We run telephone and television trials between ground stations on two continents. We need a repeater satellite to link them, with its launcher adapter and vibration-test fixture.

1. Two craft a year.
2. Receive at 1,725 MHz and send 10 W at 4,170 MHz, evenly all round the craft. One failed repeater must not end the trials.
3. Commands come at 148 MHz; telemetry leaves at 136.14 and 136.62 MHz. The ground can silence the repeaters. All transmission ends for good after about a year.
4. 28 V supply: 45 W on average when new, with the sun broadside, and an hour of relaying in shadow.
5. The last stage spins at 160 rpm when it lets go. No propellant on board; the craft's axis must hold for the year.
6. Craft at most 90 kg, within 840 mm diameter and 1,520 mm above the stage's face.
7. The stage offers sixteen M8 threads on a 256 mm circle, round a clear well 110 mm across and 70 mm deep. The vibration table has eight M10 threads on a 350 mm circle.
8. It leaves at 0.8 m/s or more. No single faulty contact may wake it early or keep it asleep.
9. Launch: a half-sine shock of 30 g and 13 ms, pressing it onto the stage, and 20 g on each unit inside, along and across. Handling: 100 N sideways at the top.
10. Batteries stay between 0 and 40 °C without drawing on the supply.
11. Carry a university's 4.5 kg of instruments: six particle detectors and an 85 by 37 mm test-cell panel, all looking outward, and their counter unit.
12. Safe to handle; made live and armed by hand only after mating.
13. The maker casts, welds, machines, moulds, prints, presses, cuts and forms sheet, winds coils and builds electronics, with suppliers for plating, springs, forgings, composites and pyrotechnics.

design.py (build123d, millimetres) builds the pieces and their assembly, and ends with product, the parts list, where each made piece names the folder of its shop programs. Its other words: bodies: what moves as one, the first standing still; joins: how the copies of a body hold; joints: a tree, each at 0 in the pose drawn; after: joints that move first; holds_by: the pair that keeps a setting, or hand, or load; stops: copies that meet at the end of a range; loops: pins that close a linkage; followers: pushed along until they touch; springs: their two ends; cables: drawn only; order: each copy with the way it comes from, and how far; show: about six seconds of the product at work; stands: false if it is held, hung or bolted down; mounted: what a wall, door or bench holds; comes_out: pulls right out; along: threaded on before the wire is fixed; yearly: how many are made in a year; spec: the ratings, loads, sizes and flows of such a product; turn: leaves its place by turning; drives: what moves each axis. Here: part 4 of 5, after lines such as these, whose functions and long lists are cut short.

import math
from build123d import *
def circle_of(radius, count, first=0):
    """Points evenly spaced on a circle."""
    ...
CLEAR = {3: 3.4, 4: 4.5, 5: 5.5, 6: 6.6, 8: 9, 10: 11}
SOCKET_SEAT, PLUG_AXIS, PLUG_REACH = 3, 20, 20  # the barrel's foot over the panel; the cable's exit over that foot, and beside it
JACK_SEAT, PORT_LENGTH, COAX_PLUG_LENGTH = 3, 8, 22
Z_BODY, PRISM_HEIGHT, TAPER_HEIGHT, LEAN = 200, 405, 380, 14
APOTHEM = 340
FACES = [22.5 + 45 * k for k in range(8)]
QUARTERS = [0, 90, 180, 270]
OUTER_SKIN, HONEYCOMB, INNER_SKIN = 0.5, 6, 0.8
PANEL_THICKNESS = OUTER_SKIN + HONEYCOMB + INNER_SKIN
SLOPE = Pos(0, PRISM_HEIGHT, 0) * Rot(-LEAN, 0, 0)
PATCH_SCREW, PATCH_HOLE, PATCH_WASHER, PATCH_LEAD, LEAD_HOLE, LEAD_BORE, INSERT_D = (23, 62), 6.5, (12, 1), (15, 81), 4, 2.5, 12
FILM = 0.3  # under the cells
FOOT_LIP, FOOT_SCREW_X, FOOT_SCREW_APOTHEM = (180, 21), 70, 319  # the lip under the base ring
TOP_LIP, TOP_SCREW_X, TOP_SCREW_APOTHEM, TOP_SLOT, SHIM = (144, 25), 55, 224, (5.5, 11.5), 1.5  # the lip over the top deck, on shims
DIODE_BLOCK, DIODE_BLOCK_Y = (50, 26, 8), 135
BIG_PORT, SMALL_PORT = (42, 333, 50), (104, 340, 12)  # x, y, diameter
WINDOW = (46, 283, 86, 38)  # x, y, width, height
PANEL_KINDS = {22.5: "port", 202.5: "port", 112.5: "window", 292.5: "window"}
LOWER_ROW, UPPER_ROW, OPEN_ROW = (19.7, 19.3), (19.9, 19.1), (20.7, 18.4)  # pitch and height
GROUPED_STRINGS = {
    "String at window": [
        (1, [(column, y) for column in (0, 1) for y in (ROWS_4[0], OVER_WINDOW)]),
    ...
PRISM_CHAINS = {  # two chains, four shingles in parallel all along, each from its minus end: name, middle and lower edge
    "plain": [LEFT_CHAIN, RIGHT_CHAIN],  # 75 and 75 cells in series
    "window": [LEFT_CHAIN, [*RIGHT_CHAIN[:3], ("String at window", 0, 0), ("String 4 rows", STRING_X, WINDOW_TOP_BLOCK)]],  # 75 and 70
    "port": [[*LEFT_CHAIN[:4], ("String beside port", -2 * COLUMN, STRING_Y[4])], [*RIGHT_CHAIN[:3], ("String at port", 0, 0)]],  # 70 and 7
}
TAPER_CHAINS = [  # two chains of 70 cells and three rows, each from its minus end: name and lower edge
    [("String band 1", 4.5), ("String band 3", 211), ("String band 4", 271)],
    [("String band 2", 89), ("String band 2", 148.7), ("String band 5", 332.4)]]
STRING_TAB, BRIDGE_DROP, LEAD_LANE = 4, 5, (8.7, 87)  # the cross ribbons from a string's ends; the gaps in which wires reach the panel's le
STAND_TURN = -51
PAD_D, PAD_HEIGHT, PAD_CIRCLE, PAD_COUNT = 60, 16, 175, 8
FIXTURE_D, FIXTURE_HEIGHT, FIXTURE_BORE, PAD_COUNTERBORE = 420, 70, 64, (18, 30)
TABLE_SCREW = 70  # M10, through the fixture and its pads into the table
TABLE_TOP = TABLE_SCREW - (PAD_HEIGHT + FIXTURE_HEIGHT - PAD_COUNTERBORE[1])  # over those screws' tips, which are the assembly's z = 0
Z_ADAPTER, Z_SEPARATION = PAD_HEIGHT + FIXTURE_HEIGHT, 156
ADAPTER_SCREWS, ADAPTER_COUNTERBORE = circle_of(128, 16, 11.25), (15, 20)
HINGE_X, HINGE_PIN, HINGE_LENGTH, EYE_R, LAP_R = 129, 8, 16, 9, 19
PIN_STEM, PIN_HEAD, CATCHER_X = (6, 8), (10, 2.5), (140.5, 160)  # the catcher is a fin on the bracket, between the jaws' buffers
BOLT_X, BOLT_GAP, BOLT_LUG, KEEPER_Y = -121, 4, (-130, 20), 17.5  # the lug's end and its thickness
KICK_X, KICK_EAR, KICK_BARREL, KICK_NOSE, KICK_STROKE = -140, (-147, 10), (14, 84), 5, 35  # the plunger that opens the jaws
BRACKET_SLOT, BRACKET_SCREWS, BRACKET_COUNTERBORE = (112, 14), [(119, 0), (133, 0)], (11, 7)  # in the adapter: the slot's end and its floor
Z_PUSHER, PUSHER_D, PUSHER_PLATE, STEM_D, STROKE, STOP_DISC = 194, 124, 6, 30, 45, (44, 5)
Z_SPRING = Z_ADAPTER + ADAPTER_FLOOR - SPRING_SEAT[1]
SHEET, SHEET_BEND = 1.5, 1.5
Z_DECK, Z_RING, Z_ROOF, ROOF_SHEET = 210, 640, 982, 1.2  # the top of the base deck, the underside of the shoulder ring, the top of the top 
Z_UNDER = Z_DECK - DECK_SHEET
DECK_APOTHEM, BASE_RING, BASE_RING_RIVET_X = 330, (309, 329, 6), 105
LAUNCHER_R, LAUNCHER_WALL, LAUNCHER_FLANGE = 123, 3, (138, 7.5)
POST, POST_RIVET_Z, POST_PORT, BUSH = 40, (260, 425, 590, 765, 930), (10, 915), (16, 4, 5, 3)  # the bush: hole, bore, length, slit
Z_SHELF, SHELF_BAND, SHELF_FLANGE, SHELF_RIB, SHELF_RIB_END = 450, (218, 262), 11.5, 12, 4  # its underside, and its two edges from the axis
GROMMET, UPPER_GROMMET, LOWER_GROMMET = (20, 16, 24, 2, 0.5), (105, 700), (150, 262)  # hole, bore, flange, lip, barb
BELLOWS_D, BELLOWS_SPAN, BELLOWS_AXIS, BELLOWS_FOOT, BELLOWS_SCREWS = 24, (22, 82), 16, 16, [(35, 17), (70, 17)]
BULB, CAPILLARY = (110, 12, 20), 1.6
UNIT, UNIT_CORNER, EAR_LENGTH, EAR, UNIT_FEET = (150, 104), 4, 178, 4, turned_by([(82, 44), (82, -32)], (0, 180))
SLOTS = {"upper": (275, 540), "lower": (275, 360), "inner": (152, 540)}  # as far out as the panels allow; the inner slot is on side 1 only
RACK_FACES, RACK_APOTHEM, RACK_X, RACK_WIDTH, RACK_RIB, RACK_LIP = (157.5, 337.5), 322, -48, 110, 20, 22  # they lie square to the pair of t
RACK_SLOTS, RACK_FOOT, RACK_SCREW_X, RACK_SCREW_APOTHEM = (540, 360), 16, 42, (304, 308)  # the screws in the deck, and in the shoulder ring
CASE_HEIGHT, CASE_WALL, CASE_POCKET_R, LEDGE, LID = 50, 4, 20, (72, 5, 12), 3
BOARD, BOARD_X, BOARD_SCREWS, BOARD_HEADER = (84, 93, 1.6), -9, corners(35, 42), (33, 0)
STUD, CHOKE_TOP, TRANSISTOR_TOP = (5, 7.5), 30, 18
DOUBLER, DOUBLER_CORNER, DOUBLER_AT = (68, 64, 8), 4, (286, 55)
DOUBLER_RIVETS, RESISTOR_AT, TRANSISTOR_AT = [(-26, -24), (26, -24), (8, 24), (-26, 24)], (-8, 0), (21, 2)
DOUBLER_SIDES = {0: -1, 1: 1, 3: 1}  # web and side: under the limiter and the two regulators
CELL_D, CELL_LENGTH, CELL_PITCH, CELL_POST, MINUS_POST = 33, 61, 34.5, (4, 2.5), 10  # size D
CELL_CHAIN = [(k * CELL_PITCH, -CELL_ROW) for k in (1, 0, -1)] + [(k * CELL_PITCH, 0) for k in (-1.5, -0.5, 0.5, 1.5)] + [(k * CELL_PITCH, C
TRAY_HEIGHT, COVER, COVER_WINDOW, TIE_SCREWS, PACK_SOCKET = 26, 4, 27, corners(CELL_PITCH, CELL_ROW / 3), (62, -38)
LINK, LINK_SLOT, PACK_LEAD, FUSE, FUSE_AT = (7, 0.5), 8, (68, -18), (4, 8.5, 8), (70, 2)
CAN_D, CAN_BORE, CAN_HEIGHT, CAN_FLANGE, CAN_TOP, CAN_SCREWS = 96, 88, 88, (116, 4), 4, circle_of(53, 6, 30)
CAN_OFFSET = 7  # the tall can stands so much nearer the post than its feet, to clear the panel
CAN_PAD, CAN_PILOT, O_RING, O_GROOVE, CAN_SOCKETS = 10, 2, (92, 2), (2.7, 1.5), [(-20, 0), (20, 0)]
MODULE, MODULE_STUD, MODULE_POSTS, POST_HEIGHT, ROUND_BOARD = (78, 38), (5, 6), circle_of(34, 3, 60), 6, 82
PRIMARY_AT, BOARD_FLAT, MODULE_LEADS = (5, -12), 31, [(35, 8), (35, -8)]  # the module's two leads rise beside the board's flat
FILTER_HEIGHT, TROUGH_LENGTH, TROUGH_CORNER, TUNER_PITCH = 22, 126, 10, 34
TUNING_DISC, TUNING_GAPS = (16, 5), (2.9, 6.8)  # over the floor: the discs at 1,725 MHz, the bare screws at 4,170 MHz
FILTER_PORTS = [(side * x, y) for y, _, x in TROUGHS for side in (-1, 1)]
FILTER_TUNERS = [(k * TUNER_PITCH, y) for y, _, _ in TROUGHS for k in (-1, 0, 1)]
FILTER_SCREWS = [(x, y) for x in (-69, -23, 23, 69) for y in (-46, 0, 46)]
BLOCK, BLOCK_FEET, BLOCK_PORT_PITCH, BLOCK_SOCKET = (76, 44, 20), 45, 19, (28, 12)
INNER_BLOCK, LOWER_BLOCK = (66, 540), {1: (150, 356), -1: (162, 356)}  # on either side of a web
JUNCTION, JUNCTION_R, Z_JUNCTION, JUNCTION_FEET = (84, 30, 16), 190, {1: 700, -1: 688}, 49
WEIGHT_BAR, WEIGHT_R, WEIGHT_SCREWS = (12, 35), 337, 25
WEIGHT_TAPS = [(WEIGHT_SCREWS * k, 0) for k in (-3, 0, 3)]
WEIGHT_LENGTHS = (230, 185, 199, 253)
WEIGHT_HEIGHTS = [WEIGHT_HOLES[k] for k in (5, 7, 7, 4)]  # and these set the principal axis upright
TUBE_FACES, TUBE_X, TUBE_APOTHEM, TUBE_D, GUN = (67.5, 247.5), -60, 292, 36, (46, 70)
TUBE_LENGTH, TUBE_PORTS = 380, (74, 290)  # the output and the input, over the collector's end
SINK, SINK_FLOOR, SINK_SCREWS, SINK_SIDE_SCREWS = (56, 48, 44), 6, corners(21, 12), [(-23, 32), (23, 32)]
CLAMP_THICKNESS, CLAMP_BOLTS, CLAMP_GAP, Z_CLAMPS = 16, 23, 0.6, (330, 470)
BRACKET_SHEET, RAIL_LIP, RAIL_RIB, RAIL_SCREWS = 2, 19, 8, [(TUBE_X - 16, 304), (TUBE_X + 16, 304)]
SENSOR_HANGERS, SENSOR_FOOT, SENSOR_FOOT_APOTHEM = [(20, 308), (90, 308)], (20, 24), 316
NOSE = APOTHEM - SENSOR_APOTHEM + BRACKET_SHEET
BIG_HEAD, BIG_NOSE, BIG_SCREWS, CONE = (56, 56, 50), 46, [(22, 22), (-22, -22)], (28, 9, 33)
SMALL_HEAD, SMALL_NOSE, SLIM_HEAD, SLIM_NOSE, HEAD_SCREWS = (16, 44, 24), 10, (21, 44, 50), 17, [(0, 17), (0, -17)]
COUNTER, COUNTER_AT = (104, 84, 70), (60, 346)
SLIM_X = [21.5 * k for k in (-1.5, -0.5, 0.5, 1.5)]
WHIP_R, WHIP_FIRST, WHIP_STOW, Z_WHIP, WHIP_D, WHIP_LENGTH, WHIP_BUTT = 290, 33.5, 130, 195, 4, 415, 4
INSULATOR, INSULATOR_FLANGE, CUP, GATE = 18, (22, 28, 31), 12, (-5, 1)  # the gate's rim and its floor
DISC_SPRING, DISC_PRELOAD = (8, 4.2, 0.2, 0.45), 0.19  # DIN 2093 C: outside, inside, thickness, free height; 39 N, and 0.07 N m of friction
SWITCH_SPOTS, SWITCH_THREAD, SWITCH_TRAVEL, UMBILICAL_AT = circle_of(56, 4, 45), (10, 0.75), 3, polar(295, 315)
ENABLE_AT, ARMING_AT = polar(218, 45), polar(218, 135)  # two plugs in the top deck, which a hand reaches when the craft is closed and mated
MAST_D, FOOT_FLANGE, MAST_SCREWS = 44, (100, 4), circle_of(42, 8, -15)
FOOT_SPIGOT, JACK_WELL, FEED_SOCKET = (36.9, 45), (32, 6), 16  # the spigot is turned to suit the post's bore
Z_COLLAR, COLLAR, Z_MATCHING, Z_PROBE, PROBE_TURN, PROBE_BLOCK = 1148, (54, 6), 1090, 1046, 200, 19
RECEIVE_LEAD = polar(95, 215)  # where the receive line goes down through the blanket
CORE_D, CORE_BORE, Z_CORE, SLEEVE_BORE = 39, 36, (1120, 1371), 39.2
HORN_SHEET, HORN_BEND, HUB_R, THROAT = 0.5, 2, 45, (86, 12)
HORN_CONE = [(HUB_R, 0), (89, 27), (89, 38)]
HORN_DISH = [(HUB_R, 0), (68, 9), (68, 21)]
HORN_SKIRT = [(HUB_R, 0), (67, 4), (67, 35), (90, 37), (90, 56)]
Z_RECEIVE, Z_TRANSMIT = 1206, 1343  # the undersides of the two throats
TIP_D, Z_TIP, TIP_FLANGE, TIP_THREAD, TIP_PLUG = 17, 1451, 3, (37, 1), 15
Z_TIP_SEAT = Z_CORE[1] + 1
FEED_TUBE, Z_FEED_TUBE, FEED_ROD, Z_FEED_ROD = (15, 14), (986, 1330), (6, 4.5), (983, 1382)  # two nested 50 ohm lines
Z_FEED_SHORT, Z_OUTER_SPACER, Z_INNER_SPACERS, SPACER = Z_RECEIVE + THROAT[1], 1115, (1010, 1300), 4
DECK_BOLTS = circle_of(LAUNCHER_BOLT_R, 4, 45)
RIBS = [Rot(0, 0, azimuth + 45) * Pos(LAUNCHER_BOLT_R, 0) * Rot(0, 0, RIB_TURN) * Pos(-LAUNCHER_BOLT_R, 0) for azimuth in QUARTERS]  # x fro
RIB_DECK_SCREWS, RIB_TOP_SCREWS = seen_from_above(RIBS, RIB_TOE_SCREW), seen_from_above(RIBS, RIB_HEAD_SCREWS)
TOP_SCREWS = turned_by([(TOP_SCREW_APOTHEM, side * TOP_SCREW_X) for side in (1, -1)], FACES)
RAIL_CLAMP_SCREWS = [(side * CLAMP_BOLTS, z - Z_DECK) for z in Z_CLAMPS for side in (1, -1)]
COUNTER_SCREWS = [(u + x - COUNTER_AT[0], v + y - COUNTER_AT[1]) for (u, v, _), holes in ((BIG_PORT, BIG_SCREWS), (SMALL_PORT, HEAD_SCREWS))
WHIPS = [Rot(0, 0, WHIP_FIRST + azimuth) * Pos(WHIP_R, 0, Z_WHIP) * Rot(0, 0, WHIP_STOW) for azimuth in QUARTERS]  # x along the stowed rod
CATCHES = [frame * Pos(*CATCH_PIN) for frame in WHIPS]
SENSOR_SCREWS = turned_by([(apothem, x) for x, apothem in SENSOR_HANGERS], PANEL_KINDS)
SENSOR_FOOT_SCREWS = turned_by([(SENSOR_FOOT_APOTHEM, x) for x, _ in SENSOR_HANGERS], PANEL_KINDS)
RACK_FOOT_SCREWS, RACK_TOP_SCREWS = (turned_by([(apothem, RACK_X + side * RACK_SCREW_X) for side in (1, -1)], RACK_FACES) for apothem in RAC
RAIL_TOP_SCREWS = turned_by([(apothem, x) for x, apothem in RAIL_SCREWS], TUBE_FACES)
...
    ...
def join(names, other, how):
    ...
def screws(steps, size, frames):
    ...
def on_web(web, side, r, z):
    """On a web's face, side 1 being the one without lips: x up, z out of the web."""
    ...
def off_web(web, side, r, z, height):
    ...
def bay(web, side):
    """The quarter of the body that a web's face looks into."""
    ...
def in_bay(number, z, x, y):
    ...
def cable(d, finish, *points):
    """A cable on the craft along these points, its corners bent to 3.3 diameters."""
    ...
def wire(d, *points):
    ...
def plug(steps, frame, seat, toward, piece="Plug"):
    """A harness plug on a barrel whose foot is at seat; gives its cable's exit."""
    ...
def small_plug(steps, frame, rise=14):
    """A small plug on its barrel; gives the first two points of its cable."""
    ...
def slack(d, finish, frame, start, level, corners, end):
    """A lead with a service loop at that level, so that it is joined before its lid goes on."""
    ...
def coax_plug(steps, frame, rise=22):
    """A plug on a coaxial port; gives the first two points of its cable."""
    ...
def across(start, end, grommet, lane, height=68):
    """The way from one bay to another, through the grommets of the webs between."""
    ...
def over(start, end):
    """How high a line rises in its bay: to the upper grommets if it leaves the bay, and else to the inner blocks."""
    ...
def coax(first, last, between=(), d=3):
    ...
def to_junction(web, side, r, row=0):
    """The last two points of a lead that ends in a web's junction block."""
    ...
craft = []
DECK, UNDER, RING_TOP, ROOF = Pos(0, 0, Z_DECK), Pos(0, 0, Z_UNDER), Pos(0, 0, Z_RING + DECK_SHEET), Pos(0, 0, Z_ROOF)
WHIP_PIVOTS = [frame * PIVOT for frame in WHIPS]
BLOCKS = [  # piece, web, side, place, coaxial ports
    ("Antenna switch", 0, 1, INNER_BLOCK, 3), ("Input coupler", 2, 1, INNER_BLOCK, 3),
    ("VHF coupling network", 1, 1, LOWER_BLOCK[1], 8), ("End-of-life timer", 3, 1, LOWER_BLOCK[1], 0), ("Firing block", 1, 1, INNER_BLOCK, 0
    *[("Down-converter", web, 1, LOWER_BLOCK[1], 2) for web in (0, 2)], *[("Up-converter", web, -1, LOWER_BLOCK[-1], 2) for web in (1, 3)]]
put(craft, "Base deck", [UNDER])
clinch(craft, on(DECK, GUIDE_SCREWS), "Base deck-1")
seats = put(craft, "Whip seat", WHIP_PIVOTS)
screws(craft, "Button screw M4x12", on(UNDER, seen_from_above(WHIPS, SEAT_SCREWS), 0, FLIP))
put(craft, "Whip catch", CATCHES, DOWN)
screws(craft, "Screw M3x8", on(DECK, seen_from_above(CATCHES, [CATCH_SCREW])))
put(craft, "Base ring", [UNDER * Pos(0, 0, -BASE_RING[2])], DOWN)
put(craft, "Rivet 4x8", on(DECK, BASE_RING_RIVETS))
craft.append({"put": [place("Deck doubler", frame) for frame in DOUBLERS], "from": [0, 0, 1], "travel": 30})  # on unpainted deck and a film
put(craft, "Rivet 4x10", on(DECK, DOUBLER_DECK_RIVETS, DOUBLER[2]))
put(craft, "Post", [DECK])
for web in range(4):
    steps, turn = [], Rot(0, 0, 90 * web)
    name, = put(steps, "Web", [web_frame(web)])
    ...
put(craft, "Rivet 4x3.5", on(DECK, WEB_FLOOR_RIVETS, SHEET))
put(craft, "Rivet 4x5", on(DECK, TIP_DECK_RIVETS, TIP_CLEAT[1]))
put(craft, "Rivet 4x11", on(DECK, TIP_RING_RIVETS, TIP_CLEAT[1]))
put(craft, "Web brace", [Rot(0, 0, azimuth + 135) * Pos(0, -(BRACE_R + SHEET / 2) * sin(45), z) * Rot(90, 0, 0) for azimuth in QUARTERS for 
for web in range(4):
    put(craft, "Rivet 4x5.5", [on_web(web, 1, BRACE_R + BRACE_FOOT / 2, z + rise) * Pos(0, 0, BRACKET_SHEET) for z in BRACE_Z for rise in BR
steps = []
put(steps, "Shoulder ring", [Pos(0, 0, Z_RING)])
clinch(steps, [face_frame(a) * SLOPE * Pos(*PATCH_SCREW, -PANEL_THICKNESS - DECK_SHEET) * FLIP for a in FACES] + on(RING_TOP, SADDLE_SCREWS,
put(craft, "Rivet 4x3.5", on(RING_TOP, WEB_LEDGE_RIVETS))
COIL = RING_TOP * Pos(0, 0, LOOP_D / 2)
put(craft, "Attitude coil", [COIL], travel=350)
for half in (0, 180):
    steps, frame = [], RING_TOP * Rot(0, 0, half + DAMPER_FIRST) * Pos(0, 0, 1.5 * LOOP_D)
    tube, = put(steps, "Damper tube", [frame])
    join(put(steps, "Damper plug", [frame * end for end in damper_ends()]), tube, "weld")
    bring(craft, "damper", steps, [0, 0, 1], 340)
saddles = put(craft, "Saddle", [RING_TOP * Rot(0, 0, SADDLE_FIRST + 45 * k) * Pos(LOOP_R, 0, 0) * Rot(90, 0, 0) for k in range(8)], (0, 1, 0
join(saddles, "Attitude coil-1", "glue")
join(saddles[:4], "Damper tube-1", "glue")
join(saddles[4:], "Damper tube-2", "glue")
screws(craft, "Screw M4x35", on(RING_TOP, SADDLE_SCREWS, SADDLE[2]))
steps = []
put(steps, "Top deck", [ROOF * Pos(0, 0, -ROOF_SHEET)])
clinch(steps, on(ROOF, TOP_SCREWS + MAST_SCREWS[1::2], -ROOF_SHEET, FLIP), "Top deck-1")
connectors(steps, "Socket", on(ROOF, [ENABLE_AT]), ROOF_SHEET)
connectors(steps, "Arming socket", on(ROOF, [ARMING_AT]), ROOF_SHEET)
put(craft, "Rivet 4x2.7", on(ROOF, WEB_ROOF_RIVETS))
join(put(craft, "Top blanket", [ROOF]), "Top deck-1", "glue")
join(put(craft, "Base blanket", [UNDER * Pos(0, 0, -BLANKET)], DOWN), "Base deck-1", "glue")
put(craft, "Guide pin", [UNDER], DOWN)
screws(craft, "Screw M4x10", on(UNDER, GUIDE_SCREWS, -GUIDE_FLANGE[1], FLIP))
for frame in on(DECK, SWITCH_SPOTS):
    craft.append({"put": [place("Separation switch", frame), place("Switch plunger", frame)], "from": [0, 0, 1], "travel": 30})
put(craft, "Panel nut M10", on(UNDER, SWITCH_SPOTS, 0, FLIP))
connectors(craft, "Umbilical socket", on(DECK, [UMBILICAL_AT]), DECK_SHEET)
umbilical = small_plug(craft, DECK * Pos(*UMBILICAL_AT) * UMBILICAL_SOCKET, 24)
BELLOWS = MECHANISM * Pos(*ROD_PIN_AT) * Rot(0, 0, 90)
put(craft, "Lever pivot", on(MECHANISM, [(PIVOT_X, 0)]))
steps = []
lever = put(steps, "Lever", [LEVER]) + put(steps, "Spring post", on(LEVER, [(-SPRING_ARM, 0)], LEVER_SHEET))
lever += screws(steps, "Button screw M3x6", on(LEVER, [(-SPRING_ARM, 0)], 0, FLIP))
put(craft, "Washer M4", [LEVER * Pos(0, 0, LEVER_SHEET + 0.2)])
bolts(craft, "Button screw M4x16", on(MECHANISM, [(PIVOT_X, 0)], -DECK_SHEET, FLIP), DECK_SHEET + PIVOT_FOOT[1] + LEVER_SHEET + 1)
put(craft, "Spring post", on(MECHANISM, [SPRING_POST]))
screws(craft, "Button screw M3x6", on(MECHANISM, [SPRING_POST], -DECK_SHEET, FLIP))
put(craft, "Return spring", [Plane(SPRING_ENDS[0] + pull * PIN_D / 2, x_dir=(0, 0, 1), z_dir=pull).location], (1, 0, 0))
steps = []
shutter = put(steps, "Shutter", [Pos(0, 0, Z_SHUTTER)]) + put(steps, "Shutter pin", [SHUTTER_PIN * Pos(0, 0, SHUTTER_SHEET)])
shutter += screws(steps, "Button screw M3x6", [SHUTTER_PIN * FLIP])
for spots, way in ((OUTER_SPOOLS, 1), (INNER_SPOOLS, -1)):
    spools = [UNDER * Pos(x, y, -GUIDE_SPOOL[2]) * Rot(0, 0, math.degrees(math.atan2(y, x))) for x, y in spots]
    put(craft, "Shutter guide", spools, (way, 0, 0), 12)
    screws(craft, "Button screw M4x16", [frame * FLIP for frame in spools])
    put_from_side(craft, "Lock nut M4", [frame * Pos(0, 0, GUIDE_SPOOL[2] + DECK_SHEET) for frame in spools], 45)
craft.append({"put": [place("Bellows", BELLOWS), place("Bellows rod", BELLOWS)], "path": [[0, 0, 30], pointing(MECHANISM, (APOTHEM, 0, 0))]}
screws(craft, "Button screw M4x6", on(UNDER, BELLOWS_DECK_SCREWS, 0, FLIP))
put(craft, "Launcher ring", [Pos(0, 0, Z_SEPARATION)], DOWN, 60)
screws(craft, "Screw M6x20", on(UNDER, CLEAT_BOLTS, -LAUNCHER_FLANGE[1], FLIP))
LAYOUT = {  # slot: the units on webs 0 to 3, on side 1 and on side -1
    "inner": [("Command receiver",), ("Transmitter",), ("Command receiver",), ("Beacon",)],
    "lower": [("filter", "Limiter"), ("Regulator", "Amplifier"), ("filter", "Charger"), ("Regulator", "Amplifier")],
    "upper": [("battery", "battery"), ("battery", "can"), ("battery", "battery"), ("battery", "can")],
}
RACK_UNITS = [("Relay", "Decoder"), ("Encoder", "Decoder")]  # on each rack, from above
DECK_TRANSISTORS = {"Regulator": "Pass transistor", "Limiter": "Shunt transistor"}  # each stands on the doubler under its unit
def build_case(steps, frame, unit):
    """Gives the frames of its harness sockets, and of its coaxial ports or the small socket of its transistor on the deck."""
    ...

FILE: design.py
def build_battery(steps, frame):
    """Ten cells in series, fused at the plus end; two opposite packs are one battery."""
    turns = [math.degrees(math.atan2(b[1] - a[1], b[0] - a[0])) for a, b in zip(CELL_CHAIN, CELL_CHAIN[1:])] + [180]
    cells = [frame * Pos(x, y, EAR) * Rot(0, 0, turn) for (x, y), turn in zip(CELL_CHAIN, turns)]
    cover, posts = EAR + CELL_LENGTH + COVER, CELL_LENGTH + CELL_POST[1]
    tray, = put(steps, "Battery tray", [frame])
    names = put(steps, "Cell", cells)
    join(names, tray, "glue")
    for k, link in enumerate(put(steps, "Cell link", [cell * Pos(MINUS_POST, 0, posts) for cell in cells[:-1]])):
        join(names[k:k + 2], link, "solder")
    lid, socket = [], on(frame, [PACK_SOCKET], cover)
    plate, = put(lid, "Battery cover", [frame * Pos(0, 0, cover - COVER)])
    connectors(lid, "Socket", socket, COVER)
    join(put(lid, "Pack fuse", on(frame, [FUSE_AT], cover)) + put(lid, "Battery guard", [frame * Pos(0, 0, cover)]), plate, "glue")
    bring(steps, "cover", lid, pointing(frame), 30)
    screws(steps, "Screw M3x50", on(frame, TIE_SCREWS, cover))
    (x, y), fused, over = FUSE_AT, cover + FUSE[2], cover + FUSE[2] + 6
    wire(1.5, point(cells[0], z=posts), point(cells[0], z=over - EAR), point(frame, x, y + 2.5, over), point(frame, x, y + 2.5, fused))
    for start, lane in (([point(frame, x, y - 2.5, z) for z in (fused, over)], 1), ([point(cells[-1], MINUS_POST, 0, z) for z in (posts, over + 3 - EAR)], -1)):
        tail = [(PACK_LEAD[0] + lane, PACK_LEAD[1], z) for z in (over + 1.5 - 1.5 * lane, cover - 18)] + [(PACK_SOCKET[0] + lane, PACK_SOCKET[1], z) for z in (cover - 18, cover - 10)]
        wire(1.5, *start, *[point(frame, *p) for p in tail])
    return socket, []


def build_can(steps, frame):
    """The tube's supply: a converter on a potted transformer and rectifier."""
    frame, floor, top = frame * Pos(0, CAN_OFFSET), CAN_PAD + CAN_PILOT, CAN_PAD + CAN_HEIGHT
    board = floor + MODULE[1] + POST_HEIGHT
    base, = put(steps, "Can base", [frame])
    put(steps, "O-ring", [frame * Pos(0, 0, CAN_PAD - O_GROOVE[1] / 2)])
    join(put(steps, "High-voltage module", [frame * Pos(0, 0, floor)]), base, "glue")
    put(steps, "Converter board", [frame * Pos(0, 0, board)])
    screws(steps, "Screw M3x6", on(frame, MODULE_POSTS, board + BOARD[2]))
    can, sockets = [], on(frame, CAN_SOCKETS, top)
    put(can, "Can", [frame * Pos(0, 0, CAN_PAD)])
    connectors(can, "Socket", sockets[:1], CAN_TOP, CAN_HEIGHT + 10)
    connectors(can, "High-voltage socket", sockets[1:], CAN_TOP, CAN_HEIGHT + 10)
    bring(steps, "can", can, pointing(frame), CAN_HEIGHT + 10)
    screws(steps, "Screw M4x12", on(frame, CAN_SCREWS, CAN_PAD + CAN_FLANGE[1]))
    (supply, outlet), (primary, secondary), module = CAN_SOCKETS, MODULE_LEADS, floor + MODULE[1]
    slack(4, "white plastic", frame, (*supply, top - 10), top - 25, [(-20, 27), (10, 27), (10, -27), (-20, -27)], (*supply, board + BOARD[2]))
    slack(3, "white plastic", frame, (*primary, module), board + 12, [], (*PRIMARY_AT, board + BOARD[2]))
    slack(3, "red plastic", frame, (*outlet, top - 10), top - 19, [(20, 30), (-8, 38), (-36, 14), (-36, -14), (-8, -38), (20, -31)], (*secondary, module))
    return sockets, []


def build_filter(steps, frame):
    top = FILTER_HEIGHT + LID
    block, = put(steps, "Filter block", [frame])
    join(put(steps, "Port post", on(frame, FILTER_PORTS, EAR)), block, "glue")  # silver epoxy, cured with the lid on
    lid = []
    put(lid, "Filter lid", [frame * Pos(0, 0, FILTER_HEIGHT)])
    for spots, length, gap in zip((FILTER_TUNERS[:3], FILTER_TUNERS[3:]), (25, 20), TUNING_GAPS):
        screws(lid, f"Tuning screw M5x{length}", on(frame, spots, EAR + gap + length))
    put(lid, "Tuning disc", on(frame, FILTER_TUNERS[:3], EAR + TUNING_GAPS[0]), DOWN, 10)
    put(lid, "Nut M5", on(frame, FILTER_TUNERS, top))
    connectors(lid, "Coax jack", on(frame, FILTER_PORTS, top), LID)
    bring(steps, "filter lid", lid, pointing(frame), 30)
    screws(steps, "Screw M3x8", on(frame, FILTER_SCREWS, top))
    return [], on(frame, FILTER_PORTS, top + JACK_SEAT)


def on_doubler(piece, web, spot):
    """Screws a hot part into a doubler, on thermal grease; gives the first two points of its lead, whose cores are soldered to its pins and sleeved."""
    seat = Rot(0, 0, QUARTERS[web]) * Pos(DOUBLER_AT[0] + spot[0], DOUBLER_SIDES[web] * (DOUBLER_AT[1] + spot[1]), Z_DECK + DOUBLER[2])
    put_from_side(craft, piece, [seat], 12)
    tip = CHOKE_TOP if piece == "Dump resistor" else TRANSISTOR_TOP
    return [point(seat, 4.5, 0, tip + rise) for rise in (0, 14)]


# The limiter's two dump resistors share the regulators' doublers, which are idle while it works; each one's lead passes inside the shelf to a junction block
TRANSISTOR_LEADS = {}

for web, side in DOUBLER_SIDES.items():
    unit = LAYOUT["lower"][web][side < 0]
    if unit == "Regulator":
        start = on_doubler("Dump resistor", web, RESISTOR_AT)
        wire(3, *start, *[off_web(web, side, 176, z, 110) for z in (start[1].Z, Z_JUNCTION[side] - 30)], *to_junction(web, side, 186))
    TRANSISTOR_LEADS[web] = on_doubler(DECK_TRANSISTORS[unit], web, TRANSISTOR_AT)

# The bays are filled from the post outward: the blocks, the units, the shelves
PORTS, HIGH_VOLTAGE = {}, {}
for piece, web, side, spot, count in BLOCKS:
    frame, lane = on_web(web, side, *spot), 154 if spot == INNER_BLOCK else 186
    put(craft, piece, [frame])
    screws(craft, "Screw M4x8", on(frame, [(BLOCK_FEET, 0), (-BLOCK_FEET, 0)], EAR))
    PORTS[piece, bay(web, side)] = [coax_plug(craft, port, 30 + 6 * k) for k, port in enumerate(on(frame, block_ports(count), BLOCK[2]))]
    if piece not in ("Input coupler", "VHF coupling network"):
        start = small_plug(craft, frame * Pos(*BLOCK_SOCKET, BLOCK[2]), 68)
        wire(3, *start, Vector(start[1].X, start[1].Y, Z_JUNCTION[side]), *to_junction(web, side, lane))
UNITS, SHELF_SCREWS = [], []
for slot, rows in LAYOUT.items():
    for web, pair in enumerate(rows):
        for side, unit in zip((1, -1), pair):
            steps, frame = [], on_web(web, side, *SLOTS[slot])
            if unit == "battery" and side < 0:
                frame *= Rot(0, 0, 180)  # so that its socket is inboard
            builder = {"battery": build_battery, "can": build_can, "filter": build_filter}.get(unit)
            UNITS.append((unit, slot, web, side, *(builder(steps, frame) if builder else build_case(steps, frame, unit))))
            bring(craft, f"{unit.lower()} unit", steps, pointing(frame), 60)
            feet = on(frame, UNIT_FEET, EAR)
            shared = [foot for foot in feet if slot == "upper" and foot.position.Z < frame.position.Z]
            screws(craft, "Screw M4x8", [foot for foot in feet if foot not in shared])
            SHELF_SCREWS += [foot * Pos(0, 0, SHEET) for foot in shared]
put(craft, "Shelf", [Rot(0, 0, azimuth) * Pos(0, 0, Z_SHELF) for azimuth in QUARTERS], (*polar(1, FACES[0]), 0), 360)
screws(craft, "Screw M4x10", SHELF_SCREWS)

for web in range(4):
    for side, z in Z_JUNCTION.items():
        frame = on_web(web, side, JUNCTION_R, z) * Rot(0, 0, 90)
        put(craft, "Junction block", [frame])
        screws(craft, "Screw M4x8", on(frame, [(JUNCTION_FEET, 0), (-JUNCTION_FEET, 0)], EAR))
    put(craft, f"Balance weight {'ABCD'[web]}", [on_web(web, 1, WEIGHT_R, WEIGHT_HEIGHTS[web])])
    screws(craft, "Screw M4x10", on(on_web(web, -1, WEIGHT_R, WEIGHT_HEIGHTS[web]), WEIGHT_TAPS))

# The actuator's bulb is bonded along the tray of the battery above it
bulb = on_web(2, -1, *SLOTS["upper"]) * Pos(0, (UNIT[1] + BULB[1]) / 2, EAR)
join(put(craft, "Sensing bulb", [bulb]), "Battery tray-5", "glue")
tail, foot = point(BELLOWS, BELLOWS_SPAN[1] + 8, 0, BELLOWS_AXIS), point(bulb, -BULB[0] / 2, 0, BULB[2] / 2)
cable(CAPILLARY, "stainless steel", point(BELLOWS, BELLOWS_SPAN[1], 0, BELLOWS_AXIS), tail, tail + Vector(0, 0, 20), Vector(foot.X, foot.Y, tail.Z + 20), foot)

# Plugs, and each unit's lead to the junction block above it
for unit, slot, web, side, sockets, ports in UNITS:
    if unit in DECK_TRANSISTORS:
        start, end = small_plug(craft, ports.pop()), TRANSISTOR_LEADS[web]
        wire(3, *start, Vector(start[1].X, start[1].Y, end[1].Z), *end[::-1])
    PORTS[unit, bay(web, side)] = [coax_plug(craft, port, rise) for port, rise in zip(ports, (38, 38, 60, 60) if unit == "filter" else (22, 22))]
    if unit == "can":
        HIGH_VOLTAGE[bay(web, side)] = plug(craft, sockets.pop(), SOCKET_SEAT, (0, 0, 1), "High-voltage plug")
    for k, socket in enumerate(sockets):
        lane = {"inner": SLOTS["inner"][0] + 6, "upper": 180, "lower": 207}[slot]
        start = plug(craft, socket, SOCKET_SEAT, (0, 0, 1) if slot == "inner" else pointing(Rot(0, 0, 90 * web), (-1, 0, 0)))
        height = (on_web(web, side, 0, 0).inverse() * Pos(start)).position.Z
        rise = [start + Vector(0, 0, 110)] * k if slot == "inner" else [off_web(web, side, lane, start.Z, height)]
        wire(5, start, *rise, off_web(web, side, lane + 14 * k, Z_JUNCTION[side] - 8, height), to_junction(web, side, lane + 14 * k, -8)[1])

# The corner ribs: each heel is lifted in over the lever and the umbilical, and the rib then slides under the shoulder ring
for frame in RIBS:
    craft.append({"put": [place("Corner rib", frame * Rot(90, 0, 0))], "path": [pointing(frame, way) for way in ((42, 0, 0), (0, 0, 35), (APOTHEM, 0, 0))]})
screws(craft, "Screw M6x20", on(UNDER, DECK_BOLTS, -LAUNCHER_FLANGE[1], FLIP))
screws(craft, "Button screw M5x16", on(UNDER, RIB_DECK_SCREWS, -BASE_RING[2], FLIP))
screws(craft, "Screw M4x10", on(RING_TOP, RIB_TOP_SCREWS))

# The racks, each with its two units and their plugs; the lower one's lead passes inside the shelf
for azimuth, units in zip(RACK_FACES, RACK_UNITS):
    steps, leads, web = [], [], round(azimuth / 90)
    rack = Rot(0, 0, azimuth) * Plane((RACK_APOTHEM, RACK_X, Z_DECK), x_dir=(0, -1, 0), z_dir=(-1, 0, 0)).location
    frames = [rack * Pos(0, z - Z_DECK, SHEET) * Rot(0, 0, 90) for z in RACK_SLOTS]
    channel, = put(steps, "Rack", [rack])
    clinch(steps, [foot for frame in frames for foot in on(frame, UNIT_FEET, -SHEET, FLIP)], channel)
    for apothem, z, turn in zip(RACK_SCREW_APOTHEM, (Z_DECK + SHEET, Z_RING - SHEET), (HERE, FLIP)):
        clinch(steps, on(Rot(0, 0, azimuth), [(apothem, RACK_X + side * RACK_SCREW_X) for side in (1, -1)], z, turn), channel)
    for unit, frame in zip(units, frames):
        own = []
        sockets, _ = build_case(own, frame, unit)
        bring(steps, f"{unit.lower()} unit", own, pointing(frame), 60)
        screws(steps, "Screw M4x8", on(frame, UNIT_FEET, EAR))
        leads += [plug(steps, socket, SOCKET_SEAT, (0, 0, 1)) for socket in sockets]
    bring(craft, "rack", steps, pointing(rack, DOWN), 130)
    for k, start in enumerate(leads):
        rise, inside = start + Vector(0, 0, 20), Vector(pointing(rack)) * (52 if start.Z < Z_SHELF else 30)
        end = to_junction(web - 1, 1, 226, -8) if start.Z < Z_SHELF else to_junction(web, -1, 194 + 26 * k, 8 * k - 8)
        wire(5, start, rise, rise + inside + Vector(0, 0, 20), Vector((start + inside).X, (start + inside).Y, end[0].Z), *end)
screws(craft, "Button screw M4x6", on(UNDER, RACK_FOOT_SCREWS, 0, FLIP))
screws(craft, "Screw M4x8", on(RING_TOP, RACK_TOP_SCREWS))

# Travelling-wave tubes, each on its rail, the collector bedded in its sink
for azimuth in TUBE_FACES:
    steps, sink = [], Rot(0, 0, azimuth + 90) * Pos(TUBE_X, -TUBE_APOTHEM, Z_DECK)
    rail, tube = sink * Pos(0, -SINK[1] / 2, 0) * Rot(90, 0, 0), sink * Pos(0, 0, SINK_FLOOR)
    clamps = [sink * Pos(0, 0, z - Z_DECK) for z in Z_CLAMPS]
    block, = put(steps, "Heat sink", [sink])
    name, = put(steps, "Travelling-wave tube", [tube], travel=50)
    join([name], block, "glue")
    join(put(steps, "Tube cradle", [clamp * Rot(0, 0, 180) for clamp in clamps], (0, 1, 0)) + put(steps, "Tube cap", clamps, (0, 1, 0)), name, "clamp")
    screws(steps, "Screw M4x35", [clamp * Pos(side * CLAMP_BOLTS, SINK[1] / 2, 0) * ALONG_Y for clamp in clamps for side in (1, -1)])
    own = []
    strip, = put(own, "Tube rail", [rail])
    clinch(own, on(Rot(0, 0, azimuth), [(apothem, x) for x, apothem in RAIL_SCREWS], Z_RING - BRACKET_SHEET, FLIP), strip)
    bring(steps, "rail", own, pointing(rail), 70)
    screws(steps, "Screw M4x10", on(rail, SINK_SIDE_SCREWS + RAIL_CLAMP_SCREWS, BRACKET_SHEET))
    PORTS["tube", int(azimuth // 90)] = [coax_plug(steps, tube * Pos(0, TUBE_D / 2 + 4, z) * ALONG_Y) for z in TUBE_PORTS]
    bring(craft, "tube", steps, pointing(rail), 130)
    start = HIGH_VOLTAGE[int(azimuth // 90)]
    cable(5, "red plastic", start, Vector(start.X, start.Y, Z_RING - 18), point(sink, z=Z_RING - 18 - Z_DECK), point(tube, z=TUBE_LENGTH))
screws(craft, "Button screw M4x10", on(UNDER, SINK_DECK_SCREWS, 0, FLIP))
screws(craft, "Screw M4x8", on(RING_TOP, RAIL_TOP_SCREWS))

# Instruments
INSTRUMENTS = {
    202.5: [("Proton detector", BIG_PORT, BIG_HEAD, BIG_SCREWS), ("Sun sensor", SMALL_PORT, SMALL_HEAD, HEAD_SCREWS)],
    22.5: [("Horizon scanner", BIG_PORT, BIG_HEAD, BIG_SCREWS), ("Electron detector", SMALL_PORT, SMALL_HEAD, HEAD_SCREWS)],
    112.5: [("Particle telescope", (WINDOW[0] + x, WINDOW[1]), SLIM_HEAD, HEAD_SCREWS) for x in SLIM_X],
    292.5: [],
}
for azimuth, heads in INSTRUMENTS.items():
    steps, back, leads = [], face_frame(azimuth) * Pos(0, 0, -NOSE), []
    above = back * Pos(*COUNTER_AT)
    bracket, = put(steps, "Sensor bracket", [back])
    clinch(steps, on(Rot(0, 0, azimuth), [(apothem, x) for x, apothem in SENSOR_HANGERS], Z_RING - BRACKET_SHEET, FLIP), bracket)
    for piece, (x, y, *_), head, holes in heads:
        put(steps, piece, on(back, [(x, y)]), DOWN, 90)
        screws(steps, "Screw M3x8", on(back * Pos(x, y, 0), holes, BRACKET_SHEET))
        leads.append(small_plug(steps, back * Pos(x, y, -head[2]) * FLIP)[:1] + [point(back, x, y, -88)])
    if not heads:
        put(steps, "Damage panel", on(back, [WINDOW[:2]], BRACKET_SHEET))
        screws(steps, "Screw M3x8", on(back * Pos(*WINDOW[:2]), DAMAGE_SCREWS, 0, FLIP))
        put(steps, "Counter unit", [above], DOWN)
        screws(steps, "Screw M3x8", on(above, COUNTER_SCREWS, BRACKET_SHEET))
        leads.append(small_plug(steps, back * Pos(*WINDOW[:2], BRACKET_SHEET) * DAMAGE_SOCKET, 74))
        leads.append(small_plug(steps, above * COUNTER_SOCKET) + [point(above, 0, COUNTER[1] / 2 + 30, -88)])
    bring(craft, "instruments", steps, pointing(back), 130)
    for k, lead in enumerate(leads):
        wire(3, *lead, Vector(lead[-1].X, lead[-1].Y, Z_JUNCTION[1]), *to_junction(int(azimuth // 90), 1, 192 + 4 * k))
screws(craft, "Screw M4x8", on(RING_TOP, SENSOR_SCREWS))
put_from_side(craft, "Screw M4x8", on(DECK, SENSOR_FOOT_SCREWS, BRACKET_SHEET), 30)

# Whips, drawn stowed under the base as they fly in the fairing. After separation a puller draws each one's pin, and the spin throws it out to its stop
whips, friction, pullers = [], [], [frame * Pos(0, 0, Z_DECK - Z_WHIP) for frame in CATCHES]
for frame, pivot, seat, puller in zip(WHIPS, WHIP_PIVOTS, seats, pullers):
    top = INSULATOR_FLANGE[2] + LINK[1]
    insulator, = put(craft, "Whip insulator", [pivot], travel=40)
    join([insulator], seat, "glue")
    join(put(craft, "Whip tag", [pivot * Pos(0, 0, INSULATOR_FLANGE[2])]), insulator, "glue")
    steps = []
    hub, rod = put(steps, "Whip hub", [pivot]) + put(steps, "Whip", [frame * ALONG_X], travel=14)
    join([rod], hub, "glue")  # silver epoxy
    bring(craft, "whip", steps, pointing(pivot, DOWN), 50)
    craft[-1]["turn"] = {"at": over_table(pivot.position), "axis": pointing(pivot, DOWN), "angle": 10}
    friction.append(put(craft, "Washer M4", [pivot * Pos(0, 0, top)], travel=14) + put(craft, "Disc spring", [pivot * Pos(0, 0, top + 0.8)], travel=14))
    whips.append([rod, hub, friction[-1][1], *put(craft, "Lock nut M4", [pivot * Pos(0, 0, top + 0.8 + DISC_SPRING[3] - DISC_PRELOAD)], travel=14)])
    craft.append({"put": [place("Pin puller", puller), place("Puller pin", puller)], "from": [0, 0, 1], "travel": 24})

# Mast: the foot goes on first, and the horns are stacked on its core
steps, feed, rod = [], [], []
put(steps, "Mast foot", [ROOF])
jack = ROOF * Pos(0, 0, -JACK_WELL[1]) * FLIP
put(steps, "Coax jack", [jack], travel=55)
transmit = coax_plug(steps, jack * Pos(0, 0, JACK_SEAT), Z_ROOF - JACK_WELL[1] - JACK_SEAT - COAX_PLUG_LENGTH - POST_PORT[1])
steps[-1]["travel"] = 45
bring(craft, "mast foot", steps, [0, 0, 1], 55)
screws(craft, "Screw M4x10", on(ROOF, MAST_SCREWS, FOOT_FLANGE[1]))
join(put(craft, "Cable bush", [Pos(POST / 2 - SHEET, *POST_PORT) * ALONG_X], travel=10), "Post-1", "glue")
put(feed, "Feed tube", [Pos(0, 0, Z_FEED_TUBE[0])])
join(put(feed, "Outer spacer", [Pos(0, 0, Z_OUTER_SPACER)], travel=220), "Feed tube-1", "glue")
join(put(feed, "Feed short", [Pos(0, 0, Z_FEED_SHORT)], travel=120), "Feed tube-1", "glue")  # silver epoxy
bring(craft, "feed tube", feed, [0, 0, 1], 170)
join(["Feed tube-1"], "Mast foot-1", "glue")
put(craft, "Slotted tube", [Pos(0, 0, Z_CORE[0])], travel=220)
for azimuth in (0, 180):  # two screws that match the receive line, each with its locking nut
    steps, side = [], Rot(0, 0, azimuth) * Pos(MAST_D / 2, 0, Z_MATCHING) * ALONG_X
    put(steps, "Screw M4x10", [side * Pos(0, 0, 3.6)])
    put(steps, "Nut M4", [side], DOWN, 12)
    bring(craft, "matching screw", steps, pointing(side), 12)
probe = Rot(0, 0, PROBE_TURN) * Pos(MAST_D / 2, 0, Z_PROBE) * ALONG_X
put(craft, "Receive probe", [probe])
receive = coax_plug(craft, probe * Pos(PROBE_BLOCK / 2, 0, PROBE_BLOCK / 2) * ALONG_X, 16)
craft[-1] = {"put": craft[-1]["put"], "path": [[0, 0, -PORT_LENGTH], pointing(probe, (0, 0, APOTHEM))]}
for piece, frame in [
        ("Lower sleeve", Pos(0, 0, Z_COLLAR)), ("Receive skirt", Pos(0, 0, Z_RECEIVE) * FLIP), ("Throat spacer", Pos(0, 0, Z_RECEIVE)), ("Throat", Pos(0, 0, Z_RECEIVE)),
        ("Receive dish", Pos(0, 0, Z_RECEIVE + THROAT[1])), ("Upper sleeve", Pos(0, 0, Z_RECEIVE + THROAT[1] + HORN_SHEET)),
        ("Transmit cone", Pos(0, 0, Z_TRANSMIT) * FLIP), ("Throat spacer", Pos(0, 0, Z_TRANSMIT)), ("Throat", Pos(0, 0, Z_TRANSMIT)),
        ("Transmit cone", Pos(0, 0, Z_TRANSMIT + THROAT[1])), ("Top collar", Pos(0, 0, Z_TRANSMIT + THROAT[1] + HORN_SHEET))]:
    craft.append({"put": [place(piece, frame)], "from": [0, 0, 1], "travel": Z_TIP - frame.position.Z})
JOINS += [["Throat-1", "Receive skirt-1", "glue"], ["Throat-2", "Transmit cone-1", "glue"]]  # silicone
put(rod, "Feed rod", [Pos(0, 0, Z_FEED_ROD[0])])
join(put(rod, "Inner spacer", [Pos(0, 0, z) for z in Z_INNER_SPACERS], travel=390), "Feed rod-1", "glue")
join(put(rod, "Mast tip", [Pos(0, 0, Z_TIP_SEAT)]), "Feed rod-1", "glue")  # silver epoxy
bring(craft, "feed rod", rod, [0, 0, 1], 420)

# Radio lines: horn, coupler, filter, down-converter, amplifier, up-converter, filter, tube, switch, horn
switch, coupler = PORTS["Antenna switch", 0][2], PORTS["Input coupler", 2][2]
coax(transmit[:1], switch, [Vector(0, *POST_PORT), Vector(POST, *POST_PORT), Vector(switch[1].X, switch[1].Y, POST_PORT[1])])
coax(receive, coupler, [Vector(*RECEIVE_LEAD, z) for z in (receive[1].Z, Z_ROOF - 60)] + [Vector(coupler[1].X, coupler[1].Y, Z_ROOF - 140)])
for number in (0, 2):
    cavities, down, amplifier, up, tube = (PORTS[unit, number] for unit in ("filter", "Down-converter", "Amplifier", "Up-converter", "tube"))
    coax(cavities[1], down[1])
    coax(down[0], amplifier[0])
    coax(amplifier[1], up[0])
    coax(up[1], cavities[3], [in_bay(number, cavities[3][1].Z, 150, 150)])
    coax(cavities[2], tube[1], [in_bay(number, cavities[2][1].Z, 180, 112), in_bay(number, tube[1][1].Z, 180, 112)])
    coax(tube[0], PORTS["Antenna switch", 0][number // 2], [in_bay(number, z, 120, 140) for z in (tube[0][1].Z, over(number, 0))] + across(number, 0, UPPER_GROMMET, (0, 5)))
    coax(cavities[0], PORTS["Input coupler", 2][number // 2], [in_bay(number, z, 150, 112) for z in (cavities[0][1].Z - 14, over(number, 2))] + across(number, 2, UPPER_GROMMET, (0, 5)))
for number, pivot in enumerate(WHIP_PIVOTS):
    radio, = PORTS[LAYOUT["inner"][number][0], number]
    tag = [point(pivot, 11, 0, INSULATOR_FLANGE[2] + LINK[1] + rise) for rise in (0, 20)]
    lane, beside_rib = 2.5 if number % 2 else -2.5, ((112, 144), (128, 128), (144, 112), (112, 144))[number]
    drop = [in_bay(number, z, *beside_rib) for z in (radio[1].Z - 30, LOWER_GROMMET[1] + (100 if number == 1 else 0))]
    upper, lower = (across(number, 1, LOWER_GROMMET, (lane, rise), 58) for rise in (2.5, -2.5))  # between the rib's strut and the lowest brace
    coax(radio, PORTS["VHF coupling network", 1][number], drop + upper)
    coax(tag, PORTS["VHF coupling network", 1][4 + number], [in_bay(number, LOWER_GROMMET[1] - 14, 170, 110), *lower])

# The ring main from junction to junction, and the leads of pullers, switches, the two flight plugs' sockets, umbilical and coil
for web in range(4):
    wire(8, *to_junction(web, 1, 174, 8)[::-1], *to_junction(web + 1, -1, 174, 8))
    wire(8, *to_junction(web, -1, 162, 8)[::-1], *[off_web(web, side, UPPER_GROMMET[0], UPPER_GROMMET[1] - 2, 76) for side in (-1, 1)], *to_junction(web, 1, 162, 8))
    wire(3, *small_plug(craft, pullers[web - 1] * PULLER_SOCKET), *[in_bay(web, z, 170, 122) for z in (Z_DECK + 100, Z_JUNCTION[1] - 30)], *to_junction(web, 1, 178))
for number, frame in enumerate(on(DECK, SWITCH_SPOTS)):
    wire(3, *small_plug(craft, frame * SWITCH_SOCKET, 405), *to_junction(number + 1, -1, 154))
for number, (x, y) in enumerate((ENABLE_AT, ARMING_AT)):
    wire(5, *[Vector(x, y, Z_ROOF - drop) for drop in (10, 100)], off_web(number, 1, 188, Z_JUNCTION[1] + 85, 76), *to_junction(number, 1, 188, 8))
wire(3, *umbilical, *[in_bay(3, z, 126, 154) for z in (Z_DECK + 90, Z_JUNCTION[-1] - 30)], *to_junction(0, -1, 165))
wire(3, *small_plug(craft, COIL * COIL_SOCKET), *to_junction(1, 1, 214))


def lay_chain(face, chain, first):
    """Places strings in series, every second one turned round, the first with its plus toward that side; gives their names, and the two ends of each."""
    names, ends = [], []
    for n, (piece, x, y) in enumerate(chain):
        if piece in GROUPED_STRINGS:
            (start, low), *_, (way, high) = GROUPED_STRINGS[piece]
            names.append(place(piece, face * Pos(x, y, FILM)))
            ends.append([(tab(low[0][0], -start), low[0][1]), (tab(high[-1][0], way), high[-1][1] + LOWER_ROW[1])])
        else:
            (width, tall), way = string_size(piece), first * (-1) ** n
            names.append(place(piece, face * Pos(x, y + tall / 2, FILM) * Rot(0, 0, 90 - 90 * way)))
            ends.append([(x + way * end * (width / 2 - STRING_TAB), at) for end, at in ((-1, y), (1, y + tall))])
    return names, ends


def panel_wire(*runs):
    """A wire that is bonded on the film; each run is a face and points on it."""
    wire(0.5, *[point(face, x, y, FILM + 0.8) for face, *spots in runs for x, y in spots])


def margin(side, y, lane=0):
    """A point beside the cells of the taper."""
    return side * (half_width(y, 0) - 2 - lane), y


def lay_cells(lower, kind):
    """Four chains a panel: two of 75 or 70 cells in series on the prism, and two of 70 on the taper. Both ends of each are wired to the panel's lead."""
    upper, (gap, level), lead, names = lower * SLOPE, LEAD_LANE, (PATCH_LEAD[0] - LEAD_HOLE / 2, PATCH_LEAD[1]), []
    home = [(gap, level), lead]
    for half, chain in zip((-1, 1), PRISM_CHAINS[kind]):
        own, ends = lay_chain(lower, chain, -half)
        for (_, plus), (minus, _) in zip(ends, ends[1:]):
            panel_wire((lower, plus, minus))
        (x, y), edge = ends[0][0], margin(half, 0)[0]
        panel_wire((lower, (x, y), (x, y - 1), (edge, y - 1), (edge, PRISM_HEIGHT)), (upper, margin(half, level), *home))
        panel_wire((lower, ends[-1][1], (ends[-1][1][0], PRISM_HEIGHT)), (upper, (gap, 2), (gap, PATCH_LEAD[1] - 6), lead))
        names += own
    for lane, chain in enumerate(TAPER_CHAINS, 1):
        own, ends = lay_chain(upper, [(piece, 0, y) for piece, y in chain], 1)
        for side, (_, (x, y)), ((u, v), _) in zip((1, -1), ends, ends[1:]):
            panel_wire((upper, (x, y), *[(x, y + 1), margin(side, y + 1, lane), margin(side, v - 1, lane), (u, v - 1)] * (v - y > 5), (u, v)))
        (x, foot), (u, top) = ends[0][0], ends[-1][1]
        panel_wire((upper, (x, foot if foot > level else foot + string_size(chain[0][0])[1]), (x, level), *home))
        panel_wire((upper, (u + STRING_TAB, top - STRING_TAB), margin(1, top - STRING_TAB), margin(1, level), *home))
        names += own
    return names


# Solar panels: skins bonded to the honeycomb, strings bonded on an insulating film, and each panel's lead with a service loop
join(put(craft, "Shim washer", on(ROOF, TOP_SCREWS)), "Top deck-1", "glue")

for k, azimuth in enumerate(FACES):
    steps, lower, kind = [], face_frame(azimuth), PANEL_KINDS.get(azimuth, "plain")
    upper, web, side = lower * SLOPE, (k + 1) // 2, -1 if k % 2 else 1
    inner, = put(steps, f"Inner skin {kind}", [lower])
    cores = put(steps, f"Lower core {kind}", [lower]) + put(steps, "Upper core", [upper])
    cores += put(steps, "Panel insert", on(upper, [PATCH_SCREW], -OUTER_SKIN - HONEYCOMB))
    outer, = put(steps, f"Outer skin {kind}", [lower])
    join(cores, inner, "glue")
    join(cores, outer, "glue")
    join(put(steps, "Lead bush", on(upper, [PATCH_LEAD], -PANEL_THICKNESS)), cores[1], "glue")
    films = put(steps, f"Lower film {kind}", [lower]) + put(steps, "Upper film", [upper])
    join(films, outer, "glue")
    strings = lay_cells(lower, kind)
    steps.append({"put": strings, "from": pointing(lower), "travel": 20})
    for name in strings:
        join([name], films["band" in name], "glue")
    diodes = upper * Pos(0, DIODE_BLOCK_Y, -PANEL_THICKNESS) * FLIP
    join(put(steps, "Diode block", [diodes]), inner, "glue")
    start = plug(steps, diodes, DIODE_BLOCK[2], pointing(upper, (0, 1, 0)))
    bring(craft, "panel", steps, pointing(lower), 60)
    screws(craft, "Button screw M4x6", on(lower * ALONG_Y * FLIP, [(s * FOOT_SCREW_X, FOOT_SCREW_APOTHEM - APOTHEM) for s in (1, -1)], Z_BODY + BASE_RING[2] + INNER_SKIN - Z_UNDER))
    put(craft, "Large washer M4", on(upper, [PATCH_SCREW]))
    screws(craft, "Button screw M4x14", on(upper, [PATCH_SCREW], PATCH_WASHER[1]))
    wire(4, start, start + Vector(pointing(upper, (0, 1, 0))) * 45, off_web(web, side, 200, Z_JUNCTION[1] + 85, 76), *to_junction(web, side, 222, 8))
    x, y = PATCH_LEAD
    wire(2, *[point(upper, *p) for p in ((x, y, FILM + 0.8), (x, y, -14), (x, DIODE_BLOCK_Y - DIODE_BLOCK[1], -14), (x, DIODE_BLOCK_Y - DIODE_BLOCK[1] / 2, -11))])
put(craft, "Washer M4", on(ROOF, TOP_SCREWS, SHIM + INNER_SKIN))
screws(craft, "Button screw M4x8", on(ROOF, TOP_SCREWS, SHIM + INNER_SKIN + 0.8))

# Stand, bolted to the table. The pusher is cocked, the craft is lowered on by four eye bolts, the jaws are closed round both flanges, and the bolt and the plunger go in last
STAND = Rot(0, 0, STAND_TURN)
ADAPTER, PLANE = STAND * Pos(0, 0, Z_ADAPTER), STAND * Pos(0, 0, Z_SEPARATION)
BOLT, KICK = PLANE * Pos(BOLT_X, 0, 0) * ALONG_Y, Pos(KICK_X, BOLT_GAP / 2 + KICK_EAR[1], 0) * ALONG_Y
ORDER, steps = [], []
pads = put(ORDER, "Pad", on(STAND, circle_of(PAD_CIRCLE, PAD_COUNT)))
stand = pads + put(ORDER, "Fixture", [STAND * Pos(0, 0, PAD_HEIGHT)])
table_screws = screws(ORDER, f"Screw M10x{TABLE_SCREW}", on(ADAPTER, circle_of(PAD_CIRCLE, PAD_COUNT), -PAD_COUNTERBORE[1]))
stand += table_screws + put(steps, "Adapter", [ADAPTER]) + put(steps, "Hinge bracket", [ADAPTER * Rot(90, 0, 0)], (1, 0, 0), 40)
stand += screws(steps, "Screw M6x20", on(ADAPTER, BRACKET_SCREWS, BRACKET_COUNTERBORE[1], FLIP))
stand += put(steps, "Separation spring", [Pos(0, 0, Z_SPRING)], travel=50)
pusher = put(steps, "Pusher", [STAND * Pos(0, 0, Z_PUSHER)], travel=160) + put(steps, "Pusher stop", [ADAPTER * Pos(0, 0, -STROKE) * FLIP])
pusher += screws(steps, "Screw M10x20", [ADAPTER * Pos(0, 0, -STROKE - STOP_DISC[1]) * FLIP])
cocking = put(steps, "Cocking screw", [ADAPTER * COCK], travel=150)
bring(ORDER, "adapter", steps, [0, 0, 1], 70)
stand += screws(ORDER, "Screw M8x35", on(ADAPTER, ADAPTER_SCREWS, ADAPTER_COUNTERBORE[1]))
bring(ORDER, "craft", craft, [0, 0, 1], 100)
jaws, buffers = [], []
for frame in (PLANE, PLANE * FLIP):
    steps = []
    jaws += put(steps, "Clamp jaw", [frame])
    buffers += put(steps, "Buffer", [frame * BUFFER_SEAT], travel=12)
    bring(ORDER, "jaw", steps, pointing(frame, (0, 1, 0)), 120)
hinge = PLANE * Pos(HINGE_X, 0, -HINGE_LENGTH / 2)
stand.append(place("Hinge pin", hinge))
ORDER.append({"put": stand[-1:], "path": [[0, 0, HINGE_LENGTH + PIN_STEM[1] + 0.5], pointing(PLANE, (APOTHEM, 0, 0))]})
ORDER.append({"put": [place("Explosive bolt head", BOLT), place("Explosive bolt stud", BOLT)], "from": pointing(BOLT), "travel": 60})
put(ORDER, "Nut M8", [BOLT * Pos(0, 0, -BOLT_GAP / 2 - BOLT_LUG[1]) * FLIP])
stand += screws(ORDER, "Set screw M3x3", [hinge * Pos(0, 0.02 - PIN_STEM[0] / 2 - 3, -PIN_STEM[1] / 2) * Rot(90, 0, 0)])
keepers = screws(ORDER, "Set screw M4x6", [PLANE * Pos(BOLT_X - 4 - 6, side * KEEPER_Y, 0) * Rot(0, -90, 0) for side in (1, -1)])
anvil, = screws(ORDER, "Screw M8x12", [PLANE * FLIP * KICK])
ORDER.append({"put": [place("Kick-off plunger", PLANE * KICK), place("Kick-off rod", PLANE * KICK)], "from": pointing(BOLT), "travel": 20})

# Last of all, with the switches seen to be open at the umbilical, the craft is enabled and armed
put(ORDER, "Enable plug", on(ROOF, [ENABLE_AT], SOCKET_SEAT))
put(ORDER, "Arming plug", on(ROOF, [ARMING_AT], SOCKET_SEAT))


def copies(piece, shape):
    return [Pos(0, 0, TABLE_TOP) * frame * shape for frame in PLACES[piece]]


if __name__ == "__main__":
    assembly = Compound(children=[
        *copies("Fixture", make_fixture()),  # Fixture
        *copies("Pad", make_pad()),  # Pad
        *copies("Adapter", make_adapter()),  # Adapter
        *copies("Hinge bracket", make_hinge_bracket()),  # Hinge bracket
        *copies("Hinge pin", make_hinge_pin()),  # Hinge pin
        *copies("Clamp jaw", make_clamp_jaw()),  # Clamp jaw
        *copies("Pusher", make_pusher()),  # Pusher
        *copies("Pusher stop", make_pusher_stop()),  # Pusher stop
        *copies("Cocking screw", make_cocking_screw()),  # Cocking screw
        *copies("Separation spring", make_separation_spring()),  # Separation spring
        *copies("Launcher ring", make_launcher_ring()),  # Launcher ring
        *copies("Guide pin", make_guide_pin()),  # Guide pin
        *copies("Base ring", make_base_ring()),  # Base ring
        *copies("Base deck", make_base_deck()),  # Base deck
        *copies("Deck doubler", make_deck_doubler()),  # Deck doubler
        *copies("Post", make_post()),  # Post
        *copies("Web", make_web()),  # Web
        *copies("Web brace", make_web_brace()),  # Web brace
        *copies("Shelf", make_shelf()),  # Shelf
        *copies("Corner rib", make_corner_rib()),  # Corner rib
        *copies("Rack", make_rack()),  # Rack
        *copies("Lifting block", make_lifting_block()),  # Lifting block
        *copies("Cleat", make_cleat()),  # Cleat
        *copies("Tip cleat", make_tip_cleat()),  # Tip cleat
        *copies("Shoulder ring", make_shoulder_ring()),  # Shoulder ring
        *copies("Top deck", make_top_deck()),  # Top deck
        *copies("Top blanket", make_top_blanket()),  # Top blanket
        *copies("Base blanket", make_base_blanket()),  # Base blanket
        *copies("Balance weight A", make_balance_weight(WEIGHT_LENGTHS[0])),  # Balance weight A
        *copies("Balance weight B", make_balance_weight(WEIGHT_LENGTHS[1])),  # Balance weight B
        *copies("Balance weight C", make_balance_weight(WEIGHT_LENGTHS[2])),  # Balance weight C
        *copies("Balance weight D", make_balance_weight(WEIGHT_LENGTHS[3])),  # Balance weight D
        *copies("Outer skin plain", make_outer_skin("plain")),  # Outer skin plain
        *copies("Outer skin port", make_outer_skin("port")),  # Outer skin port
        *copies("Outer skin window", make_outer_skin("window")),  # Outer skin window
        *copies("Inner skin plain", make_inner_skin("plain")),  # Inner skin plain
        *copies("Inner skin port", make_inner_skin("port")),  # Inner skin port
        *copies("Inner skin window", make_inner_skin("window")),  # Inner skin window
        *copies("Panel insert", make_panel_insert()),  # Panel insert
        *copies("Lead bush", make_lead_bush()),  # Lead bush
        *copies("Mast foot", make_mast_foot()),  # Mast foot
        *copies("Cable bush", make_cable_bush()),  # Cable bush
        *copies("Slotted tube", make_slotted_tube()),  # Slotted tube
        *copies("Lower sleeve", make_lower_sleeve()),  # Lower sleeve
        *copies("Upper sleeve", make_upper_sleeve()),  # Upper sleeve
        *copies("Top collar", make_top_collar()),  # Top collar
        *copies("Throat", make_throat()),  # Throat
        *copies("Receive skirt", make_horn(HORN_SKIRT)),  # Receive skirt
        *copies("Receive dish", make_horn(HORN_DISH)),  # Receive dish
        *copies("Transmit cone", make_horn(HORN_CONE)),  # Transmit cone
        *copies("Mast tip", make_mast_tip()),  # Mast tip
        *copies("Feed tube", make_feed_tube()),  # Feed tube
        *copies("Feed rod", make_feed_rod()),  # Feed rod
        *copies("Feed short", make_feed_short()),  # Feed short
        *copies("Outer spacer", make_outer_spacer()),  # Outer spacer
        *copies("Inner spacer", make_inner_spacer()),  # Inner spacer
        *copies("Shutter", make_shutter()),  # Shutter
        *copies("Shutter guide", make_shutter_guide()),  # Shutter guide
        *copies("Shutter pin", make_shutter_pin()),  # Shutter pin
        *copies("Spring post", make_spring_post()),  # Spring post
        *copies("Lever pivot", make_lever_pivot()),  # Lever pivot
        *copies("Lever", make_lever()),  # Lever
        *copies("Return spring", make_return_spring()),  # Return spring
        *copies("Case", make_case()),  # Case
        *copies("Lid", make_lid(0)),  # Lid
        *copies("Radio lid", make_lid(1)),  # Radio lid
        *copies("Amplifier lid", make_lid(2)),  # Amplifier lid
        *copies("Encoder lid", make_lid(0, 2)),  # Encoder lid
        *copies("Command receiver board", make_board()),  # Command receiver board
        *copies("Encoder board", make_board()),  # Encoder board
        *copies("Transmitter board", make_board()),  # Transmitter board
        *copies("Beacon board", make_board()),  # Beacon board
        *copies("Decoder board", make_board()),  # Decoder board
        *copies("Relay board", make_board()),  # Relay board
        *copies("Limiter board", make_board()),  # Limiter board
        *copies("Regulator board", make_board()),  # Regulator board
        *copies("Amplifier board", make_board()),  # Amplifier board
        *copies("Charger board", make_board()),  # Charger board
        *copies("Converter board", make_converter_board()),  # Converter board
        *copies("Battery tray", make_battery_tray()),  # Battery tray
        *copies("Battery cover", make_battery_cover()),  # Battery cover
        *copies("Battery guard", make_battery_guard()),  # Battery guard
        *copies("Cell link", make_cell_link()),  # Cell link
        *copies("Can base", make_can_base()),  # Can base
        *copies("Can", make_can()),  # Can
        *copies("Filter block", make_filter_block()),  # Filter block
        *copies("Filter lid", make_filter_lid()),  # Filter lid
        *copies("Port post", make_port_post()),  # Port post
        *copies("Tuning disc", make_tuning_disc()),  # Tuning disc
        *copies("Heat sink", make_heat_sink()),  # Heat sink
        *copies("Tube cradle", make_tube_clamp(4)),  # Tube cradle
        *copies("Tube cap", make_tube_clamp(CLEAR[4])),  # Tube cap
        *copies("Tube rail", make_tube_rail()),  # Tube rail
        *copies("Sensor bracket", make_sensor_bracket()),  # Sensor bracket
        *copies("Saddle", make_saddle()),  # Saddle
        *copies("Damper tube", make_damper_tube()),  # Damper tube
        *copies("Damper plug", make_damper_plug()),  # Damper plug
        *copies("Whip", make_whip()),  # Whip
        *copies("Whip hub", make_whip_hub()),  # Whip hub
        *copies("Whip seat", make_whip_seat()),  # Whip seat
        *copies("Whip catch", make_whip_catch()),  # Whip catch
        *copies("Whip insulator", make_whip_insulator()),  # Whip insulator
        *copies("Whip tag", make_whip_tag()),  # Whip tag
        *copies("String 4 rows", make_string("String 4 rows")),  # String 4 rows
        *copies("String beside port", make_string("String beside port")),  # String beside port
        *copies("String at window", make_grouped_string("String at window")),  # String at window
